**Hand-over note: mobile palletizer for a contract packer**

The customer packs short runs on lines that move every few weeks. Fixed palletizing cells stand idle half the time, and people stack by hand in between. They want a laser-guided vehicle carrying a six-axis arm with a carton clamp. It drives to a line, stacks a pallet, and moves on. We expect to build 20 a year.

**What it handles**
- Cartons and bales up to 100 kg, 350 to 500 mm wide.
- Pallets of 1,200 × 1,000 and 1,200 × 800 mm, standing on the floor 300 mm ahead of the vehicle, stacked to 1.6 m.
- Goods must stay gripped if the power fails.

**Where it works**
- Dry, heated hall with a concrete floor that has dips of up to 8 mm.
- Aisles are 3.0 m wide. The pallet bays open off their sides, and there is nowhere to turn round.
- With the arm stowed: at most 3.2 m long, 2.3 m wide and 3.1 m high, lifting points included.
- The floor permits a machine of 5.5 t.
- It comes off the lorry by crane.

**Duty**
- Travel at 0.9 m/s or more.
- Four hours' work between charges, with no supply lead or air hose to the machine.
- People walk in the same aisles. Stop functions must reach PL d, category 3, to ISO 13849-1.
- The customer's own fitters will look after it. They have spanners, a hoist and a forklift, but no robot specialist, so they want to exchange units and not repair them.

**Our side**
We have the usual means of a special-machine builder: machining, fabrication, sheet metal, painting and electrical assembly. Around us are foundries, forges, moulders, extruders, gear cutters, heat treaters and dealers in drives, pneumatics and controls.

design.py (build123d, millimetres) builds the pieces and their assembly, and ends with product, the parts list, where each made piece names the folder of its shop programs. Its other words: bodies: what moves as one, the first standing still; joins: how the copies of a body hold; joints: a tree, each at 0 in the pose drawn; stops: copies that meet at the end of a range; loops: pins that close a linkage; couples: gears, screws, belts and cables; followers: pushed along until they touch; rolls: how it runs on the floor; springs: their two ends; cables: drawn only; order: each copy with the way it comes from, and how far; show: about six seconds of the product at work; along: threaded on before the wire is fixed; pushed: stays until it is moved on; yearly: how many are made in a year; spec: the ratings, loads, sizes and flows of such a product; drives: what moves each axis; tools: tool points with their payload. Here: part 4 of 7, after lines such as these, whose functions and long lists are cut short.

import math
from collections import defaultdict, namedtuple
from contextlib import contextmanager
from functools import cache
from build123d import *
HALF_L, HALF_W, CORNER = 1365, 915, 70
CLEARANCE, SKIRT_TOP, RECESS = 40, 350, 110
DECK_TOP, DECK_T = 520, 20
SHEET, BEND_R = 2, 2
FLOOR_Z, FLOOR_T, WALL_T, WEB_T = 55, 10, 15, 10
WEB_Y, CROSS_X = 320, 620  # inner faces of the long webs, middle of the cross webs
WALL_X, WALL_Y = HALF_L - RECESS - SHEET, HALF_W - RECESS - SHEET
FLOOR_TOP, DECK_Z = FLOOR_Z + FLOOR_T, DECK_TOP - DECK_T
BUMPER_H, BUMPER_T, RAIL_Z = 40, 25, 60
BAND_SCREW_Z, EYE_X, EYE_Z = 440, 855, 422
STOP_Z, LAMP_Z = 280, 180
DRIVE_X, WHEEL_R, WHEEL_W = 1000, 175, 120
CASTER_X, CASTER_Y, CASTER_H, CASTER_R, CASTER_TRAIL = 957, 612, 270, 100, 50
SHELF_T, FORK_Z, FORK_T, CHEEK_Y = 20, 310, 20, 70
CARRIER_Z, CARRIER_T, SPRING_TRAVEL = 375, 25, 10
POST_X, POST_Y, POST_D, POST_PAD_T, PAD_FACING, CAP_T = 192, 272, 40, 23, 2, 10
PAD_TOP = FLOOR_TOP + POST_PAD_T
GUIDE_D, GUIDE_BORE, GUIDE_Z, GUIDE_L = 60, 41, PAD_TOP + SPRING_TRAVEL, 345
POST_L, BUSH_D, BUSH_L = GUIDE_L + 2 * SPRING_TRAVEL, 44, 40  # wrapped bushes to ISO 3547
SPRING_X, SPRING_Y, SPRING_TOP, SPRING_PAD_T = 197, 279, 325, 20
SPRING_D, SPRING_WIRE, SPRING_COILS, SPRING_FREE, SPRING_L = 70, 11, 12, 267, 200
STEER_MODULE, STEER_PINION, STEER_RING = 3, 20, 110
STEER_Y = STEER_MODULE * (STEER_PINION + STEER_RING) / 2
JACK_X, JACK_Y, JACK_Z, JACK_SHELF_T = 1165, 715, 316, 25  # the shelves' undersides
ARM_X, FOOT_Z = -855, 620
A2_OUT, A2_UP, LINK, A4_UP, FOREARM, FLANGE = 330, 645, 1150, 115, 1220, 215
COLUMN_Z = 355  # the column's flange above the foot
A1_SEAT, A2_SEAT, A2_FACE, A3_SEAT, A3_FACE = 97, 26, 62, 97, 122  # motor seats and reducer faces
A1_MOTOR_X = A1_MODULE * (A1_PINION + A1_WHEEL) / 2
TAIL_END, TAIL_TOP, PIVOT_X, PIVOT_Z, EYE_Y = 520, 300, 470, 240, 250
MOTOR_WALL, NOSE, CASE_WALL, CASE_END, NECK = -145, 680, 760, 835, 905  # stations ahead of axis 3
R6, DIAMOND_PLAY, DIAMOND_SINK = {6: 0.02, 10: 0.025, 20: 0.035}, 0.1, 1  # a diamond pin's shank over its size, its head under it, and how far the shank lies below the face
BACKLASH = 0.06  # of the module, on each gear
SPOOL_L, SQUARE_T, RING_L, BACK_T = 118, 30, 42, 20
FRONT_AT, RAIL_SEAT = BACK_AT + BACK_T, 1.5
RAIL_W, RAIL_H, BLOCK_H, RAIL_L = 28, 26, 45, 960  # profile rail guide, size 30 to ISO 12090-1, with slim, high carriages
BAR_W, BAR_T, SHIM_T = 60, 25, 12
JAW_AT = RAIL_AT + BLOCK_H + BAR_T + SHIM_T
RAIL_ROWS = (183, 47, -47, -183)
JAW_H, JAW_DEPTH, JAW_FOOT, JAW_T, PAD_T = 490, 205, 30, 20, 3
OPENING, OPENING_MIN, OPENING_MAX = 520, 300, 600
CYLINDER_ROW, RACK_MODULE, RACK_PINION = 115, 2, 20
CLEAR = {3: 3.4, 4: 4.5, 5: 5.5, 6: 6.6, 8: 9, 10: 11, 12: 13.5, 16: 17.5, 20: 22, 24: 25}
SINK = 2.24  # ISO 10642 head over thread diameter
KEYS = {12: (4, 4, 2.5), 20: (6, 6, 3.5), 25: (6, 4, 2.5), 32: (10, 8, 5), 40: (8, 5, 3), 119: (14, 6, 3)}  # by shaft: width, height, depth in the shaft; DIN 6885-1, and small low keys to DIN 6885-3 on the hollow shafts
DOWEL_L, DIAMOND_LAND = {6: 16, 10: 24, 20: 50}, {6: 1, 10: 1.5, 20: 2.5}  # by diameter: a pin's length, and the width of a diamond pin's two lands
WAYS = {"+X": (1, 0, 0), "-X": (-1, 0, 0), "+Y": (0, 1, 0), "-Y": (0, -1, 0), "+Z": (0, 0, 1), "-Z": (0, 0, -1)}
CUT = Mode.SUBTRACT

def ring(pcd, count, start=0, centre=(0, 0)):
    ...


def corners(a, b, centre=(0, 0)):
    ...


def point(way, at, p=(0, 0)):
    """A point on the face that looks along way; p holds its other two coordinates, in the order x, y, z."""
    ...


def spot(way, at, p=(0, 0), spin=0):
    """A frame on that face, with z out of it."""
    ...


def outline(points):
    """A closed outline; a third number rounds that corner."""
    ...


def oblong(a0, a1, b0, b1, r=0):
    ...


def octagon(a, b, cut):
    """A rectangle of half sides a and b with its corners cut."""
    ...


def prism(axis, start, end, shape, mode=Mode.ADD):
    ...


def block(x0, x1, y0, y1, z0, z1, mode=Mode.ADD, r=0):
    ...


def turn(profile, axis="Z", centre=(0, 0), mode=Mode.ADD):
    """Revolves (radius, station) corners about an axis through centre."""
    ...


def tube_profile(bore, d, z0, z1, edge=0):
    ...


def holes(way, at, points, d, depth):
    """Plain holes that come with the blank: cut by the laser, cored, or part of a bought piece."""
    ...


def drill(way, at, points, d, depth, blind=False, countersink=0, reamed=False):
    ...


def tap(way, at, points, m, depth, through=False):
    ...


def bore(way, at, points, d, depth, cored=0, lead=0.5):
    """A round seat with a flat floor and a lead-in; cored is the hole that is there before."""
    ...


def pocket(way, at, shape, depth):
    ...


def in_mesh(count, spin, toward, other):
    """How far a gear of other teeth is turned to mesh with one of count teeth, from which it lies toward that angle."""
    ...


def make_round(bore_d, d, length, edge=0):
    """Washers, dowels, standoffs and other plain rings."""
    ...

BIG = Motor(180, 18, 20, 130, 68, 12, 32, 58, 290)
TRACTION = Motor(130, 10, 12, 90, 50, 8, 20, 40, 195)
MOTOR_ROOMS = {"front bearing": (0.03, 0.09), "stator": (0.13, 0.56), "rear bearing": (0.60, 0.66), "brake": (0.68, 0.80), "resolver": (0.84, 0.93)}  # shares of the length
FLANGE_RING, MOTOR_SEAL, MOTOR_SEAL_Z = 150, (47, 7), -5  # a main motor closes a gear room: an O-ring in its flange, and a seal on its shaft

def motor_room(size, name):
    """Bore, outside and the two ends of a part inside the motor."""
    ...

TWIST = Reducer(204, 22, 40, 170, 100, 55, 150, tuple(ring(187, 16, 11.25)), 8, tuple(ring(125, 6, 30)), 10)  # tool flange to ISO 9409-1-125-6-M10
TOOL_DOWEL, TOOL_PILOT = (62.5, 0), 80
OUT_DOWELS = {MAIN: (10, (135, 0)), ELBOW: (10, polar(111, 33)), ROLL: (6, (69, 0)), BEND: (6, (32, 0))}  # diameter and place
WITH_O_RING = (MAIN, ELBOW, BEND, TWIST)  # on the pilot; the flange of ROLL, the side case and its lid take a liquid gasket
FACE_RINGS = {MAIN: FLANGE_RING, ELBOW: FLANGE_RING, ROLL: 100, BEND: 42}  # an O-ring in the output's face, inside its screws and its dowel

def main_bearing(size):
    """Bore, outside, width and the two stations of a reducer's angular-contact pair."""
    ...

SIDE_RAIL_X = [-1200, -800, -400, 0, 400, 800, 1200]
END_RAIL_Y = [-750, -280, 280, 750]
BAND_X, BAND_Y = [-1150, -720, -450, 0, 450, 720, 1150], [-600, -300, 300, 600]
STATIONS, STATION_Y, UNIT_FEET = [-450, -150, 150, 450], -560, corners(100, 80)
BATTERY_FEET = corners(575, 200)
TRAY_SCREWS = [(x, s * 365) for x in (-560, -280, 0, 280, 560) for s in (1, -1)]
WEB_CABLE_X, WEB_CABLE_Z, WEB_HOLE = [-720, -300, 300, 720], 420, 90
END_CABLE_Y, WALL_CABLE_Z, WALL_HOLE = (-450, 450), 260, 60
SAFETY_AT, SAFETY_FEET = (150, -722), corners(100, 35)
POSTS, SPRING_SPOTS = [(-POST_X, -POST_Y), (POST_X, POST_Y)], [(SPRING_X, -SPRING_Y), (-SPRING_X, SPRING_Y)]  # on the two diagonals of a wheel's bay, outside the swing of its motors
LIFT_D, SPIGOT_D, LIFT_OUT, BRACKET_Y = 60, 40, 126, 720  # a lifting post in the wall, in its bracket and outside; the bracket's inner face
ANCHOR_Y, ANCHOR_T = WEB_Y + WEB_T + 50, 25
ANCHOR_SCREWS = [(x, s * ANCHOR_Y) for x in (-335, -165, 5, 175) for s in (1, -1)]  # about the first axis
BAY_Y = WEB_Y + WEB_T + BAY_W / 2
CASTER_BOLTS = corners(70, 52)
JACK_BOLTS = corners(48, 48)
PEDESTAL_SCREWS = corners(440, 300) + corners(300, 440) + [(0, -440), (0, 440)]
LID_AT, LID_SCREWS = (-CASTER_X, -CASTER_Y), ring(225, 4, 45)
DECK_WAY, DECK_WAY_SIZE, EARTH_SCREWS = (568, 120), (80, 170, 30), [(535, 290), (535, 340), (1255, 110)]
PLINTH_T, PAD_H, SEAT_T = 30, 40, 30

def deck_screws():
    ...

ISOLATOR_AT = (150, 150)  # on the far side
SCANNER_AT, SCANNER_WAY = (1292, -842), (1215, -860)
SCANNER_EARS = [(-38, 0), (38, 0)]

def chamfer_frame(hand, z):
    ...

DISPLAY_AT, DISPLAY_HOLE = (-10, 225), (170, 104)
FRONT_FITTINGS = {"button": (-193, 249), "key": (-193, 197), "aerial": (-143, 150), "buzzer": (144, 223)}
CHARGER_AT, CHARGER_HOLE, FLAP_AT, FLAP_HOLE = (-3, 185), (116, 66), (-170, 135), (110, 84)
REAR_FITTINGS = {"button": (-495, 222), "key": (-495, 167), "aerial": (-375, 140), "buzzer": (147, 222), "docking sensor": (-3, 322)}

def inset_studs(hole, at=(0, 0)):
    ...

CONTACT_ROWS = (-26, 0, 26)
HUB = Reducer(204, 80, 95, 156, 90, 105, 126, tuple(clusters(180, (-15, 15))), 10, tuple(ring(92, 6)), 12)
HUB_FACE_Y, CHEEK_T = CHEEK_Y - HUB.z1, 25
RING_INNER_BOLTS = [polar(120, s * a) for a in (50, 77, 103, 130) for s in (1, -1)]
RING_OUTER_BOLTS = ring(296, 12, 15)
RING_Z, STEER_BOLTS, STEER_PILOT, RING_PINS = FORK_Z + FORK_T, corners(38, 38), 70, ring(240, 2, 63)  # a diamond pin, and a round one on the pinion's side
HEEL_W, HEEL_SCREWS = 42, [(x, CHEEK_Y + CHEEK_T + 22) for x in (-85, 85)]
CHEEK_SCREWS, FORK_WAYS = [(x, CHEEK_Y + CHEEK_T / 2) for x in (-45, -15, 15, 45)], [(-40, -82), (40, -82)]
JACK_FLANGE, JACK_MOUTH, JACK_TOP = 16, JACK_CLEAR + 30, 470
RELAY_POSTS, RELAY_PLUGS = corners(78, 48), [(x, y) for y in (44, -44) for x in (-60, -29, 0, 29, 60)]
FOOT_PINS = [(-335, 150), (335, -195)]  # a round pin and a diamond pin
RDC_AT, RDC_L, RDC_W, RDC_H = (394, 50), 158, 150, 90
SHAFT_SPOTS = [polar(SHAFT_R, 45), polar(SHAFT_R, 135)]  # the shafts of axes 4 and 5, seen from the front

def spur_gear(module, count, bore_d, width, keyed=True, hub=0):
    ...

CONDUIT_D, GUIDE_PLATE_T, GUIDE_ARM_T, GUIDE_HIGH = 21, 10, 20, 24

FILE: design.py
# ================================================================ Gripper: z points ahead from the flange, x to the near side, y up
SPOOL_BOLTS, RING_BOLTS, SLEEVE_BOLTS = ring(80, 6), ring(200, 12), corners(100, 100)
OUTER_RAIL_X, INNER_RAIL_X, END_BAR_X = [-225 + 50 * k for k in range(10)], [s * x for s in (1, -1) for x in (195, 245, 295)], RAIL_L / 2 - 25
BLOCK_X, BLOCK_SCREWS = (-130, 190), corners(20, 20)
JAW_X, JAW_SCREW_X = OPENING / 2 + PAD_T, (48, 88)
JAW_HOLES = [(y, 112) for y in (-153, -51, 51, 153)]
BLADE_SCREWS = [(y, JAW_FOOT / 2) for y in (-225, -150, -80, 0, 80, 150, 225)]
CYLINDER_SCREWS, CYLINDER_HALF, ROD_Z = [(x, y) for x in (-250, -160, 20) for y in (-27, 27)], 37, 38
CYLINDER_PORTS = [(-280, 0), (80, 20)]  # opening and closing, on its underside
VALVE_AT, VALVE_SCREWS = (-250, 0), [(-48, 0), (48, 0)]
LUG_X, LUG_H = 30, 65
RACK_R, RACK_W, RACK_SCREWS = RACK_MODULE * RACK_PINION / 2, 16, [(x, 17) for x in (-40, 35, 110)]  # a rack under each inner slide bar, and a pinion between them, keep the jaws centred
SHOULDER_H, CENTRING_W, CENTRING_BORE, CENTRING_PIN = BLOCK_H - RACK_W - RAIL_SEAT, 15, 18, 15.97  # the pinion's post: its shoulder above the plate
END_PLATE_T = 3
GLAND_AT, GLAND_L, GLAND_SCREWS = (-130, 0), 35, [(0, -27), (0, 27)]  # the conduit's end
SPOOL_PILOT, SPOOL_PILOT_L, SPOOL_DOWEL = 56, 5, (0, 40)


def under_cylinders(points):
    return [(s * x, s * (CYLINDER_ROW + y)) for s in (1, -1) for x, y in points]


def rail_screws():
    return [(x, y) for y in RAIL_ROWS for x in (OUTER_RAIL_X if abs(y) > 100 else INNER_RAIL_X)]


def make_tool_spool():
    pilot, end = SPOOL_PILOT / 2 - 0.02, SPOOL_L + SPOOL_PILOT_L
    with BuildPart() as spool:
        turn([(20, -6), (TOOL_PILOT / 2 - 0.52, -6), (TOOL_PILOT / 2 - 0.02, -5.5), (TOOL_PILOT / 2 - 0.02, 0), (75, 0), (75, 15), (52.5, 15), (52.5, SPOOL_L),
              (pilot, SPOOL_L), (pilot, end - 0.5), (pilot - 0.5, end), (20, end)])
        drill("-Z", 0, TWIST.out_holes, CLEAR[10], 15)
        drill("-Z", 0, [(-TOOL_DOWEL[0], 0)], 10, 15, reamed=True)
        tap("+Z", SPOOL_L, SPOOL_BOLTS, 12, 31)
        drill("+Z", SPOOL_L, [SPOOL_DOWEL], 10, 13, blind=True, reamed=True)
    return spool.part


def make_square_plate():
    with BuildPart() as plate:
        block(-150, 150, -150, 150, 0, SQUARE_T)
        drill("+Z", SQUARE_T, SPOOL_BOLTS, CLEAR[12], SQUARE_T)
        drill("+Z", SQUARE_T, RING_BOLTS, CLEAR[10], SQUARE_T)
        drill("+Z", SQUARE_T, SLEEVE_BOLTS, CLEAR[16], SQUARE_T)
        bore("-Z", 0, [(0, 0)], SPOOL_PILOT, SPOOL_PILOT_L + 1)
        drill("-Z", 0, [SPOOL_DOWEL], 10, 13, blind=True, reamed=True)
        drill("+Z", SQUARE_T, [GLAND_AT], 22, SQUARE_T, countersink=26)
        tap("-Z", 0, [(GLAND_AT[0], y) for _, y in GLAND_SCREWS], 5, 12)
    return plate.part


def make_conduit_gland():  # grips the conduit behind a trumpet mouth
    r = CONDUIT_D / 2
    with BuildPart() as gland:
        block(-16, 16, -35, 35, 0, 6, r=10)
        turn([(0, 6), (16, 6), (16, 20), (20, 30), (20, GLAND_L, 2), (0, GLAND_L)])
        turn([(0, 0), (r - 1.5, 0), (r - 1.5, 10), (r, 10), (r, GLAND_L - 8, 12), (r + 6, GLAND_L), (0, GLAND_L)], mode=CUT)
        holes("+Z", 6, GLAND_SCREWS, CLEAR[5], 6)
    return gland.part


def make_tool_ring():
    with BuildPart() as spacer:
        turn(tube_profile(176, 224, 0, RING_L))
        drill("+Z", RING_L, RING_BOLTS, CLEAR[10], RING_L)
    return spacer.part


def make_tool_sleeve():
    return make_round(18, 30, RING_L)


def make_back_plate():
    with BuildPart() as plate:
        prism("Z", 0, BACK_T, octagon(325, 200, 85))
        for y in RAIL_ROWS:  # a groove sets each jaw's inner rail; its outer rail floats on a step until it runs true
            low, high = (RAIL_W / 2 + 0.02, RAIL_W / 2 + 0.02) if abs(y) < 100 else (RAIL_W / 2 + 0.5, 30)
            pocket("+Z", BACK_T, oblong(-345, 345, *sorted((math.copysign(abs(y) - low, y), math.copysign(abs(y) + high, y)))), RAIL_SEAT)
        bore("+Z", BACK_T, [(0, 0)], 20, 4)
        tap("+Z", BACK_T - 4, [(0, 0)], 10, BACK_T - 4, through=True)
        bore("-Z", 0, rail_screws(), 14, 8.5, lead=0)
        drill("-Z", 8.5, rail_screws(), CLEAR[8], BACK_T - 8.5)
        drill("-Z", 0, under_cylinders(CYLINDER_SCREWS), CLEAR[8], BACK_T, countersink=SINK * 8)
        tap("-Z", 0, RING_BOLTS, 10, BACK_T, through=True)
        tap("-Z", 0, SLEEVE_BOLTS, 16, BACK_T, through=True)
        tap("-Z", 0, [(VALVE_AT[0] + x, VALVE_AT[1] + y) for x, y in VALVE_SCREWS], 5, 12)
        drill("-Z", 0, under_cylinders(CYLINDER_PORTS), 18, BACK_T)
    return plate.part


def make_end_bar():
    with BuildPart() as bar:
        block(-25, 25, -200, 200, -47, 0)
        drill("-Z", -47, [(0, y) for y in RAIL_ROWS], CLEAR[8], 47)
        drill("+X", 25, [(s * y, -23.5) for s in (1, -1) for y in (25, 68, 95)], 14, 15, blind=True)
    return bar.part


@cache
def make_rail(inner):
    with BuildPart() as rail:
        w = RAIL_W / 2
        half = [(w, 0), (w, 11), (w - 3, 14), (w - 3, 18), (w, 21), (w, RAIL_H - 1), (w - 1, RAIL_H)]
        prism("X", -RAIL_L / 2, RAIL_L / 2, outline(half + [(-y, z) for y, z in half[::-1]]))
        holes("-Z", 0, [(x, 0) for x in rail_taps(inner)], 8, 17)
        for way, s in (("+X", 1), ("-X", -1)):
            holes(way, s * RAIL_L / 2, [(0, RAIL_H / 2)], 8, 14)
    return rail.part


def rail_taps(inner):
    return [*(INNER_RAIL_X if inner else OUTER_RAIL_X), -END_BAR_X, END_BAR_X]


def make_carriage():
    w = RAIL_W / 2 + 0.05
    with BuildPart() as carriage:
        inside = [(w, 7), (w, 11.1), (w - 3, 14.1), (w - 3, 17.9), (w, 20.9), (w, RAIL_H + 0.05)]
        prism("X", -49, 49, outline([(30, 7), (30, BLOCK_H), (-30, BLOCK_H), (-30, 7), *[(-y, z) for y, z in inside], *inside[::-1]]))
        holes("+Z", BLOCK_H, BLOCK_SCREWS, 8, 12)
    return carriage.part


def make_rail_buffer():
    with BuildPart() as buffer:
        turn([(0, -12), (4, -12), (4, 0), (13, 0), (13, 10, 3), (0, 10)])
    return buffer.part


def make_slide_bar():
    with BuildPart() as bar:
        block(-460, 460, -BAR_W / 2, BAR_W / 2, 0, BAR_T)
        drill("+Z", BAR_T, [(x + a, b) for x in BLOCK_X for a, b in BLOCK_SCREWS], CLEAR[8], BAR_T)
        tap("+Z", BAR_T, [(JAW_X + x, 0) for x in JAW_SCREW_X], 10, BAR_T, through=True)
        drill("+Z", BAR_T, RACK_SCREWS, CLEAR[6], BAR_T)
    return bar.part


def make_rack():  # drawn about its rail, with a gap at x = 0
    pitch, line, lean = math.pi * RACK_MODULE, RAIL_ROWS[1] - RACK_R, RACK_MODULE * math.tan(math.radians(20))
    half = pitch / 4 - BACKLASH * RACK_MODULE / 2
    tooth = [(half + 1.25 * lean, -1.25 * RACK_MODULE), (half - lean, RACK_MODULE), (lean - half, RACK_MODULE), (-half - 1.25 * lean, -1.25 * RACK_MODULE)]
    ends = [(k * pitch, line + h) for k, h in ((-10, -1.25 * RACK_MODULE), (-10, -18), (21, -18), (21, -1.25 * RACK_MODULE))]
    with BuildPart() as rack:
        prism("Z", BLOCK_H - RACK_W, BLOCK_H, outline(ends + [((k + 0.5) * pitch + x, line + h) for k in range(20, -11, -1) for x, h in tooth]))
        holes("+Z", BLOCK_H, RACK_SCREWS, 6, RACK_W)
    return rack.part


def make_centring_pinion():
    return spur_gear(RACK_MODULE, RACK_PINION, CENTRING_BORE, CENTRING_W, keyed=False)


def make_pinion_post():
    r, top = CENTRING_PIN / 2, SHOULDER_H + CENTRING_W + 0.3
    with BuildPart() as post:
        turn([(5.25, -3.5), (9.48, -3.5), (9.98, -3), (9.98, 0), (24, 0), (24, 6), (13, 14), (13, SHOULDER_H), (r, SHOULDER_H), (r, top - 0.3), (r - 0.3, top), (5.25, top)])
    return post.part


def make_rail_end_plate():
    with BuildPart() as plate:
        block(-19, 19, -13, 17, 0, END_PLATE_T, r=2)
        holes("+Z", END_PLATE_T, [(0, 0)], CLEAR[8], END_PLATE_T)
    return plate.part


def make_jaw_shim():  # lets a jaw pass over the other's bars
    with BuildPart() as shim:
        block(5, 110, -BAR_W / 2, BAR_W / 2, 0, SHIM_T)
        holes("+Z", SHIM_T, [(x, 0) for x in JAW_SCREW_X], CLEAR[10], SHIM_T)
    return shim.part


def make_jaw():
    """The gripping face is x = 0, and the foot's underside z = 0."""
    with BuildPart() as jaw:
        block(0, JAW_T, -JAW_H / 2, JAW_H / 2, 0, JAW_DEPTH)
        holes("-X", 0, JAW_HOLES, 50, JAW_T)
        drill("-X", 0, BLADE_SCREWS, CLEAR[10], JAW_T, countersink=SINK * 10)
    return jaw.part


def make_jaw_foot():
    with BuildPart() as foot:
        block(JAW_T, 112, -JAW_H / 2, JAW_H / 2, 0, JAW_FOOT)
        drill("+Z", JAW_FOOT, [(x, y) for x in JAW_SCREW_X for y in (RAIL_ROWS[0], CYLINDER_ROW, RAIL_ROWS[2])], CLEAR[10], JAW_FOOT)
        drill("+Z", JAW_FOOT, [(JAW_SCREW_X[0], y) for y in (RAIL_ROWS[1], -CYLINDER_ROW, RAIL_ROWS[3])], 16, JAW_FOOT)
        tap("-X", JAW_T, BLADE_SCREWS, 10, 24)
    return foot.part


def make_jaw_pad():
    with BuildPart() as pad:
        block(-PAD_T, 0, -JAW_H / 2, JAW_H / 2, 5, JAW_DEPTH - 4)
        holes("+X", 0, JAW_HOLES, 50, PAD_T)
    return pad.part


def make_rod_lug():
    with BuildPart() as lug:
        block(LUG_X, 106, -18, 18, -LUG_H, 0)
        tap("+Z", 0, [(x, 0) for x in JAW_SCREW_X], 10, 20)
        drill("+X", 106, [(0, FRONT_AT + ROD_Z - JAW_AT)], CLEAR[10], 106 - LUG_X)
    return lug.part


def make_cylinder_barrel():  # two pistons of 63 on one rod, 150 stroke; one piston is drawn
    with BuildPart() as barrel:
        prism("X", -300, 100, oblong(-CYLINDER_HALF, CYLINDER_HALF, 0, 2 * ROD_Z, 8))
        turn([(0, -85), (31.5, -85), (31.5, 85), (8.05, 85), (8.05, 100), (0, 100)], "X", (0, ROD_Z), CUT)
        holes("-Z", 0, CYLINDER_SCREWS, 8, 12)
    return barrel.part


def make_cylinder_rod():
    piston, end = (OPENING - OPENING_MIN) / 2 - 85, JAW_X + LUG_X
    with BuildPart() as rod:
        turn([(0, piston), (31.45, piston), (31.45, piston + 20), (8, piston + 20), (8, end), (0, end)], "X", (0, ROD_Z))
        holes("+X", end, [(0, ROD_Z)], 10, 18)
    return rod.part


def make_valve_block():
    with BuildPart() as valves:
        block(-55, 55, -28, 28, 0, 6, r=4)
        block(-40, 40, -28, 28, 6, 34)
        block(-38, 38, -26, -2, 34, 52)
        block(-38, 38, 2, 26, 34, 52)
        holes("+Z", 6, VALVE_SCREWS, CLEAR[5], 6)
    return valves.part


# ================================================================ Where each copy goes, in the order of assembly
PLACES, BODIES, JOINS, ORDER, SCREWS = defaultdict(list), defaultdict(list, chassis=[]), [], [[]], {}
HERE, UP, DOWN, AHEAD, BEHIND, NEAR, FAR = Location(), (0, 0, 1), (0, 0, -1), (-1, 0, 0), (1, 0, 0), (0, -1, 0), (0, 1, 0)


def xyz(place, p=(0, 0, 0)):
    return [round(v, 3) for v in (place * Pos(*p)).position]


def way_of(place, v=UP):
    return [round(b - a, 3) for a, b in zip(xyz(place), xyz(place, v))]


def copy(name, body, place=HERE):
    PLACES[name].append(place)
    BODIES[body].append(f"{name}-{len(PLACES[name])}")
    return BODIES[body][-1]


def put(names, way=UP, travel=400, **how):
    ORDER[-1].append({"put": [names] if isinstance(names, str) else list(names), **(how or {"from": list(way), "travel": travel})})


def fit(name, body, place=HERE, way=UP, to=(), by="weld", **how):
    """One copy: placed, put in from way, and joined to the copies in to."""
    one = copy(name, body, place)
    put(one, way, **how)
    join(one, to, by)
    return one


def join(one, others, by):
    JOINS.extend([one, other, by] for other in ([others] if isinstance(others, str) else others))


@contextmanager
def group(name, way=UP, **how):
    """What is built aside, and then put in as one."""
    ORDER.append([])
    yield
    steps = ORDER.pop()
    ORDER[-1].append({"group": name, "steps": steps})
    put("@" + name, way, **how)


def screws(size, body, frame, way, at, points, kind="Screw", aside=None, travel=20, then=(), lift=2):
    """Screws whose heads bear on that face of the frame; aside gives the side from which each is brought over its hole, and then its way before that.
    On the arm, the gripper and the running gear they are of grade 10.9 or 12.9 and set with thread locker, which also seals those that enter a gear room."""
    name = f"{kind} M{size[0]}x{size[1]}"
    SCREWS[name] = ({"Screw": "ISO4762", "Button screw": "ISO7380", "Sunk screw": "ISO10642", "Bolt": "ISO4017", "Set screw": "ISO4026"}[kind], *size)
    ones, out = [copy(name, body, frame * spot(way, at, p)) for p in points], way_of(frame, WAYS[way])
    if not aside:
        return put(ones, out, size[1] + travel)
    for one, p in zip(ones, points):
        put(one, path=[[(size[1] + lift) * v for v in out], way_of(frame, tuple(point(way, 0, aside(p)).normalized() * (35 if then else 300))), *then])


def outward(p):
    return p


def press_nuts(sheet, frame, way, at, points, body="chassis"):
    """These and the standoffs are clinched: the sheet flows into a groove of their shank"""
    for seat in (frame * spot(way, at, p) for p in points):
        fit("Press nut", body, seat, way_of(seat, DOWN), sheet, "press", travel=12)


def fitting(name, body, frame, m, length=0):
    """A round fitting in a panel, with its nut; length is that of a shaft behind it."""
    one = fit(name, body, frame, way_of(frame), travel=80 + length)
    fit(f"Panel nut M{m}", body, frame * spot("-Z", -SHEET), way_of(frame, DOWN), travel=50 + length)
    return one


def inset(name, body, frame, hole, *more):
    put([one := copy(name, body, frame), *more], way_of(frame), 100)
    put([copy("Nut M4", body, frame * spot("-Z", -SHEET, p)) for p in inset_studs(hole)], way_of(frame, DOWN), 80)
    return one


def bearing(size, place, shaft_body, housing_body):
    return [copy(f"Bearing {size} inner", shaft_body, place), copy(f"Bearing {size} outer", housing_body, place)]


def seat_bearing(size, place, shaft_body, housing_body, way):
    rings = bearing(size, place, shaft_body, housing_body)
    put(rings, way)
    return rings


def motor(kind, size, frame, body, rotor_body, spin=0, plugs=(), power=None):
    """Case, rotor and the other parts of one servomotor; the larger ones have an M40 plug for their power."""
    parts = [copy(f"{kind} motor case", body, frame), copy(f"{kind} motor rotor", rotor_body, frame * Rot(0, 0, spin))]
    for room in MOTOR_ROOMS:
        parts.append(copy(f"{kind} motor {room.split()[-1]}", body, frame * Pos(0, 0, motor_room(size, room)[2])))
    if size is BIG:
        parts += [copy(f"{kind} motor O-ring", body, frame), copy(f"{kind} motor seal", body, frame * Pos(0, 0, MOTOR_SEAL_Z))]
    return parts + [copy(f"{kind} motor plug", body, frame * place) for place in plugs] + ([copy(f"{kind} motor power plug", body, frame * power)] if power else [])


def flank_plugs(spin):
    """A main motor's resolver and power plugs, one behind the other on a flat."""
    resolver, power = (spot("+Y", BIG.flange / 2 - inset, (0, -share * BIG.length), spin) for inset, share in ((2, 0.67), (14, 0.83)))
    return {"plugs": [resolver], "power": power}


def motor_screws(size, frame, body, length):
    screws((size.m, length), body, frame, "-Z", -size.plate, corners(size.bolt, size.bolt))

def reducer(axis, size, frame, case_body, output_body, input_body, spin=0):
    parts = [copy(f"{axis} reducer case", case_body, frame), copy(f"{axis} reducer output", output_body, frame), copy(f"{axis} reducer input", input_body, frame * Rot(0, 0, spin))]
    parts += [copy(f"{axis} reducer bearing", case_body, frame * Pos(0, 0, z)) for z in main_bearing(size)[3]]
    parts += [copy(f"{axis} reducer O-ring", case_body, frame)] if size in WITH_O_RING else []
    parts += [copy(f"{axis} reducer face O-ring", output_body, frame)] if size in FACE_RINGS else []
    return parts + [copy(f"{axis} reducer seal", case_body, frame * Pos(0, 0, 5))]


def diamond_pin(d, at, frame, body, host, centre=(0, 0)):
    """Pressed into the host's face, z = 0 of the frame, with its relief toward the round pin or seat at centre."""
    toward = math.degrees(math.atan2(centre[1] - at[1], centre[0] - at[0]))
    fit(f"Diamond pin {d}x{DOWEL_L[d]}", body, frame * spot("+Z", -DIAMOND_SINK, at, toward), way_of(frame), host, "press", travel=DOWEL_L[d])


def dowel(size, frame, body, link):
    """Clocks a reducer's output on its link. It is pressed into the bare link, and the output slips over it."""
    diamond_pin(*OUT_DOWELS[size], frame, body, link)


def screw_in(name, body, *places):
    for place in places:
        fit(name, body, place, way_of(place), travel=25)


def oil_plugs(body, frame, seats):
    screw_in("Oil plug", body, *[frame * spot(*seat) * Pos(0, 0, -1) for seat in seats])


def key(d, length, body, frame, at, shaft, then=()):
    out = way_of(frame, (1, 0, 0))
    how = {"path": [[4 * v for v in out], *then]} if then else {"travel": 80}
    return fit(f"Key {KEYS[d][0]}x{KEYS[d][1]}x{length}", body, frame * Pos(0, 0, at), out, shaft, "press", **how)


# ---- Frame
C, TURNED = "chassis", Rot(0, 0, 180)
HALVES = (HERE, TURNED)
floors = [fit("Floor half", C, Pos(0, 0, FLOOR_Z))]
floors.append(fit("Floor half", C, TURNED * Pos(0, 0, FLOOR_Z), FAR, floors))
long_webs = [fit("Long web", C, half * Pos(0, -WEB_Y - WEB_T, FLOOR_TOP), UP, floor) for half, floor in zip(HALVES, floors)]
side_walls = [fit("Side wall", C, half * Pos(0, -WALL_Y, FLOOR_TOP), UP, floor) for half, floor in zip(HALVES, floors)]
end_walls = [fit("End wall", C, half * Pos(-WALL_X, 0, FLOOR_TOP), UP, floors + long_webs + side_walls) for half in HALVES]
for x in (-CROSS_X, CROSS_X):
    fit("Middle web", C, Pos(x - WEB_T / 2, 0, FLOOR_TOP), UP, long_webs)
for half, web, wall in zip(HALVES, long_webs, side_walls):
    for s in (-1, 1):
        cross = fit("Outer web", C, half * Pos(s * CROSS_X - WEB_T / 2, -BAY_Y, FLOOR_TOP), UP, [web, wall])
        shelf = fit("Caster shelf", C, half * Pos(s * CASTER_X, -CASTER_Y, CASTER_H) * TURNED, UP, [web, wall])
        fit("Lifting bracket", C, half * Pos(s * (CROSS_X + WEB_T / 2), -BRACKET_Y - WALL_T / 2, CASTER_H + SHELF_T) * Rot(0, 0, 180 * (s < 0)), UP, [cross, shelf])
        fit("Jack shelf", C, half * Pos(s * JACK_X, -JACK_Y, JACK_Z), UP, [wall, end_walls[(s > 0) == (half is HERE)]])
        if (s < 0) == (half is HERE):
            fit("Anchor bar", C, Pos(ARM_X, s * ANCHOR_Y, DECK_Z - ANCHOR_T), UP, [web, cross, end_walls[0]])
MODULES = {"front": Pos(-DRIVE_X, 0, 0), "rear": Pos(DRIVE_X, 0, 0)}
PADS = {end: [fit("Post pad", C, module * Pos(x, y, FLOOR_TOP) * Rot(0, 0, 180 * (y < 0)), UP, [floors[y > 0], long_webs[y > 0]]) for x, y in POSTS] for end, module in MODULES.items()}
for module in MODULES.values():
    for x, y in SPRING_SPOTS:
        fit("Spring pad", C, module * Pos(x, y, SPRING_TOP) * Rot(0, 0, 180 * (y < 0)), UP, long_webs[y > 0])
for half in HALVES:
    for name, way, at, points in (("Web grommet", "-Y", -WEB_Y - WEB_T, [(x, WEB_CABLE_Z) for x in WEB_CABLE_X]), ("Wall grommet", "-X", -WALL_X, [(y, WALL_CABLE_Z) for y in END_CABLE_Y])):
        put([copy(name, C, half * spot(way, at, p)) for p in points], way_of(half, WAYS[way]), 30)
    for x in (-EYE_X, EYE_X):
        post = half * spot("-Y", -WALL_Y, (x, EYE_Z))
        fit("Lifting post", C, post, way_of(post))
        fit("Large washer M16", C, post * spot("-Z", BRACKET_Y - WALL_Y), way_of(post, DOWN), travel=30)
        screws((16, 30), C, post, "-Z", BRACKET_Y - WALL_Y - 3, [(0, 0)])

# ---- Jacks, casters and drive modules
JACKS = {f"jack {k + 1}": Pos(x, y, 0) for k, (x, y) in enumerate(corners(JACK_X, JACK_Y))}
for name, at in JACKS.items():
    put([copy("Jack case", C, at), copy("Jack ram", name, at)], DOWN, 450)
    screws((12, 40), C, at, "-Z", JACK_Z - JACK_FLANGE, JACK_BOLTS)
CASTERS = {f"caster {k + 1}": Pos(x, y, 0) for k, (x, y) in enumerate(corners(CASTER_X, CASTER_Y))}
for name, at in CASTERS.items():
    put([copy("Caster plate", C, at), copy("Caster fork", name, at), copy("Caster wheels", name + " wheel", at * spot("+Y", 0, (CASTER_TRAIL, CASTER_R)))], DOWN)
    screws((16, 35), C, at, "-Z", CASTER_H - 16, CASTER_BOLTS, "Bolt", lambda p: (0, p[1]), then=[[0, 0, -300]])

STEER_SPIN = in_mesh(STEER_RING, 0, -90, STEER_PINION)
for end, module in MODULES.items():
    carrier_body, fork, wheel, rotor, pinion = (f"{end} {part}" for part in ("carrier", "fork", "wheel", "wheel rotor", "steering pinion"))
    axle = module * spot("+Y", 0, (0, WHEEL_R))
    with group(end + " module", travel=550):
        cheek = fit("Fork cheek", fork, module * spot("-Y", CHEEK_Y + CHEEK_T, (0, WHEEL_R)))
        fit("Cheek heel", fork, module * Pos(0, CHEEK_Y + CHEEK_T, FORK_Z - CHEEK_T), FAR, cheek)
        hub = axle * Pos(0, 0, HUB_FACE_Y)
        put(reducer("Hub", HUB, hub, fork, wheel, rotor), NEAR)
        screws((10, 35), fork, hub, "-Z", HUB.z0, HUB.case_holes)
        drive, flat = module * spot("-Y", CHEEK_Y + CHEEK_T, (0, WHEEL_R)), TRACTION.flange / 2 - 2
        put(motor("Traction", TRACTION, drive, fork, rotor, plugs=[spot("+X", flat, (0, -0.58 * TRACTION.length))], power=spot("+Y", flat, (0, -0.7 * TRACTION.length))), FAR)
        motor_screws(TRACTION, drive, fork, 35)
        put([copy("Wheel rim", wheel, axle), copy("Wheel tyre", wheel, axle)], NEAR)
        screws((12, 35), wheel, axle, "-Z", HUB_FACE_Y - 15, HUB.out_holes)
        plate = fit("Fork plate", fork, module * Pos(0, 0, FORK_Z))
        screws((12, 40), fork, module, "+Z", RING_Z, CHEEK_SCREWS)
        screws((16, 45), fork, module, "-Z", FORK_Z - CHEEK_T, HEEL_SCREWS)
        fit("Dowel 10x24", fork, module * Pos(*RING_PINS[1], RING_Z - 12), UP, plate, "press")
        diamond_pin(10, RING_PINS[0], module * Pos(0, 0, RING_Z), fork, plate, RING_PINS[1])
        put([copy("Slewing ring inner", fork, module * Pos(0, 0, RING_Z)), copy("Slewing ring outer", carrier_body, module * Pos(0, 0, RING_Z))])
        screws((10, 55), fork, module, "+Z", RING_Z + 40, RING_INNER_BOLTS)
        steer = module * Pos(0, -STEER_Y, FORK_Z)
        with group(end + " steering motor", DOWN):
            put([copy("Steering motor case", fork, steer), shaft := copy("Steering motor shaft", pinion, steer * Rot(0, 0, STEER_SPIN))])
            fit("Steering pinion", pinion, steer * Pos(0, 0, 26) * Rot(0, 0, STEER_SPIN), UP, shaft, "press")
        screws((8, 35), fork, steer, "-Z", -15, STEER_BOLTS)
        with group(carrier_body):
            carrier = fit("Carrier", carrier_body, module * Pos(0, 0, CARRIER_Z))
            guides = [module * Pos(*p, GUIDE_Z) for p in POSTS]
            tubes = [fit("Guide tube", carrier_body, guide, DOWN, carrier) for guide in guides]
            for guide, tube in zip(guides, tubes):
                for z, way in ((1, DOWN), (GUIDE_L - BUSH_L - 1, UP)):
                    fit("Guide bush", carrier_body, guide * Pos(0, 0, z), way, tube, "press")
            put([copy("Washer M16", carrier_body, module * Pos(*p, CARRIER_Z + CARRIER_T)) for p in SPRING_SPOTS])
            screws((16, 200), carrier_body, module, "+Z", CARRIER_Z + CARRIER_T + 3, SPRING_SPOTS, "Bolt")
            put([copy("Nut M16", carrier_body, module * spot("-Z", CARRIER_Z, p)) for p in SPRING_SPOTS], DOWN)
        screws((10, 40), carrier_body, module, "+Z", CARRIER_Z + CARRIER_T, RING_OUTER_BOLTS)
    # Each post is set by its own bushes before its screw clamps it to the pad
    put([copy("Guide post", C, module * Pos(*p, PAD_TOP)) for p in POSTS])
    put([copy("Washer M16", C, module * spot("-Z", FLOOR_TOP, p)) for p in POSTS], DOWN, 30)
    screws((16, 50), C, module, "-Z", FLOOR_TOP - 3, POSTS)
    put([copy("Post cap", C, module * Pos(*p, PAD_TOP + POST_L)) for p in POSTS])
    screws((16, 30), C, module, "+Z", PAD_TOP + POST_L + CAP_T, POSTS)
    for name, body in (("Wheel spring", C), ("Spring seat", carrier_body)):
        put([copy(name, body, module * Pos(*p, SPRING_TOP - SPRING_L)) for p in SPRING_SPOTS], DOWN, 300)

# ---- Under the deck
with group("battery", DOWN):
    fit("Battery tray", C, Pos(0, 0, FLOOR_Z - FLOOR_T))
    fit("Battery", C, Pos(0, 0, FLOOR_Z))
    screws((10, 16), C, HERE, "+Z", FLOOR_Z + 6, BATTERY_FEET)
screws((10, 20), C, HERE, "-Z", FLOOR_Z - FLOOR_T, TRAY_SCREWS, "Sunk screw")
UNITS = {}
for half, names in zip(HALVES, (("Wheel servo drive", "Vehicle controller", "Board tray", "Wheel servo drive"), ("Wheel servo drive", "Contactor box", "DC converter", "Wheel servo drive"))):
    for x, name in zip(STATIONS, names):
        at = half * Pos(x, STATION_Y, FLOOR_TOP)
        if name == "Board tray":
            with group("stop relays"):
                tray = fit(name, C, at)
                for p in RELAY_POSTS:
                    fit("Standoff", C, at * Pos(*p, 0), DOWN, tray, "press")
                UNITS[fit("Stop relay board", C, at * Pos(0, 0, 10))] = at
                screws((3, 8), C, at, "+Z", 11.6, RELAY_POSTS, "Button screw")
        else:
            UNITS[fit(name, C, at)] = at
        screws((6, 12), C, at, "+Z", SHEET if name == "Board tray" else 4, UNIT_FEET)
for half, name in zip(HALVES, ("Safety controller", "Fuse block")):
    fit(name, C, half * Pos(*SAFETY_AT, FLOOR_TOP))
    screws((6, 12), C, half * Pos(*SAFETY_AT, FLOOR_TOP), "+Z", 4, SAFETY_FEET)

# ---- Skirts and their fittings
for half, name, fittings in ((HERE, "Front skirt", FRONT_FITTINGS), (TURNED, "Rear skirt", REAR_FITTINGS)):
    on_face = lambda p: half * spot("-X", -HALF_L, p)
    with group(name.lower(), way_of(half, AHEAD)):
        fit(name, C, half)
        for part, what in (("Start button", "button"), ("Key switch", "key"), ("Aerial", "aerial"), ("Buzzer", "buzzer")):
            fitting(part, C, on_face(fittings[what]), 16)
        if half is HERE:
            inset("Display", C, on_face(DISPLAY_AT), DISPLAY_HOLE)
        else:
            contacts = [copy("Charging contact", C, on_face(CHARGER_AT) * Pos(0, y, 6)) for y in CONTACT_ROWS]
            join(inset("Charging plate", C, on_face(CHARGER_AT), CHARGER_HOLE, *contacts), contacts, "press")  # the plate is bought with its contacts in it
            inset("Service socket", C, on_face(FLAP_AT), FLAP_HOLE)
            fitting("Docking sensor", C, on_face(fittings["docking sensor"]), 16)
    screws((6, 16), C, half, "-X", RECESS - HALF_L, [(y, BAND_SCREW_Z) for y in BAND_Y], "Button screw")
for half in HALVES:
    out = way_of(half, NEAR)
    if half is HERE:
        fit("Side skirt", C, half, out)
    else:
        with group("isolator skirt", out):
            fit("Isolator skirt", C, half)
            fitting("Isolator handle", C, spot("+Y", HALF_W, ISOLATOR_AT), 22, 260)
    for hand, name in ((1, "Corner skirt"), (-1, "Scanner skirt")):
        with group(f"corner {len(PLACES['Stop button']) + 1}", out):
            skirt = fit(name, C, half)
            fitting("Stop button", C, half * chamfer_frame(hand, STOP_Z), 22)
            fitting("Corner lamp", C, half * chamfer_frame(hand, LAMP_Z), 16)
            if hand < 0:
                scanner = half * Pos(-SCANNER_AT[0], SCANNER_AT[1], SKIRT_TOP) * Rot(0, 0, 135)
                press_nuts(skirt, scanner, "+Z", 0, SCANNER_EARS)
                put([copy("Scanner base", C, scanner), copy("Scanner head", C, scanner * Pos(0, 0, 62))])
                screws((5, 12), C, scanner, "+Z", 6, SCANNER_EARS)
                fit("Grommet", C, half * Pos(-SCANNER_WAY[0], SCANNER_WAY[1], SKIRT_TOP), travel=20)
    screws((6, 16), C, half, "-Y", RECESS - HALF_W, [(x, BAND_SCREW_Z) for x in BAND_X], "Button screw")
    for x in (-EYE_X, EYE_X):
        fit("Eye bolt", C, half * spot("-Y", -WALL_Y - LIFT_OUT, (x, EYE_Z)), out)
rails = []
for half in HALVES:
    rails.append(fit("Side rail", C, half * spot("-Y", -HALF_W, (0, RAIL_Z)), way_of(half, NEAR)))
    screws((5, 20), C, half, "-Y", -HALF_W - 5, [(x, RAIL_Z) for x in SIDE_RAIL_X], "Sunk screw")
    rails.append(fit("End rail", C, half * spot("-X", -HALF_L, (0, RAIL_Z)), way_of(half, AHEAD)))
    screws((5, 20), C, half, "-X", -HALF_L - 5, [(y, RAIL_Z) for y in END_RAIL_Y], "Sunk screw")
for half, end_rail in zip(HALVES, rails[1::2]):
    fit("Bumper", C, half, way_of(half, AHEAD), [end_rail, *rails[::2]], "glue")  # its foot clips onto the rails, and pulls off when a skirt is changed

# ---- Deck and pedestal
FOOT = Pos(ARM_X, 0, FOOT_Z)
for name in ("Near deck", "Far deck"):
    fit(name, C, Pos(0, 0, DECK_Z))
screws((8, 35), C, HERE, "+Z", DECK_TOP, deck_screws(), "Sunk screw")
fit("Deck grommet", C, Pos(*DECK_WAY, DECK_TOP), travel=40)
screws((6, 12), C, HERE, "+Z", DECK_TOP, EARTH_SCREWS, "Button screw")
fit("Service lid", C, Pos(*LID_AT, DECK_TOP))
screws((4, 12), C, Pos(*LID_AT, DECK_TOP), "+Z", 4, LID_SCREWS, "Sunk screw")
fit("Plinth plate", C, Pos(ARM_X, 0, DECK_TOP))
screws((12, 50), C, Pos(ARM_X, 0, DECK_TOP), "+Z", PLINTH_T, PEDESTAL_SCREWS, "Sunk screw")
screws((12, 70), C, Pos(ARM_X, 0, DECK_TOP), "+Z", PLINTH_T, ANCHOR_SCREWS, "Sunk screw")
put([copy("Plinth pad", C, Pos(ARM_X, 0, DECK_TOP + PLINTH_T) * Rot(0, 0, 90 * k)) for k in range(4)])
seat = fit("Seat plate", C, FOOT * Pos(0, 0, -SEAT_T))
fit("Dowel 20x50", C, FOOT * Pos(*FOOT_PINS[0], -25), UP, seat, "press")
diamond_pin(20, FOOT_PINS[1], FOOT, C, seat, FOOT_PINS[0])

# ---- Arm
COLUMN = FOOT * Pos(0, 0, COLUMN_Z)
SHOULDER = FOOT * Pos(-A2_OUT, 0, A2_UP)
ELBOW_AT = SHOULDER * Pos(0, 0, LINK)
DRIVE = ELBOW_AT * spot("-X", 0, (0, A4_UP))  # z runs ahead along axis 4
WRIST = ELBOW_AT * Pos(-FOREARM, 0, A4_UP)
TOOL = WRIST * spot("-X", -FLANGE)
A1_MOTOR = COLUMN * spot("-Z", A1_SEAT, (A1_MOTOR_X, 0))
A2_MOTOR, A3_MOTOR = SHOULDER * spot("+Y", A2_SEAT), ELBOW_AT * spot("+Y", A3_SEAT)
A6_MOTOR = DRIVE * Pos(0, 0, NOSE) * Rot(0, 0, 45)
REAR_MOTORS = {axis: DRIVE * Pos(*p, MOTOR_WALL) for axis, p in zip(("A4", "A5"), SHAFT_SPOTS)}
RDC = COLUMN * Pos(*RDC_AT, TAIL_TOP)
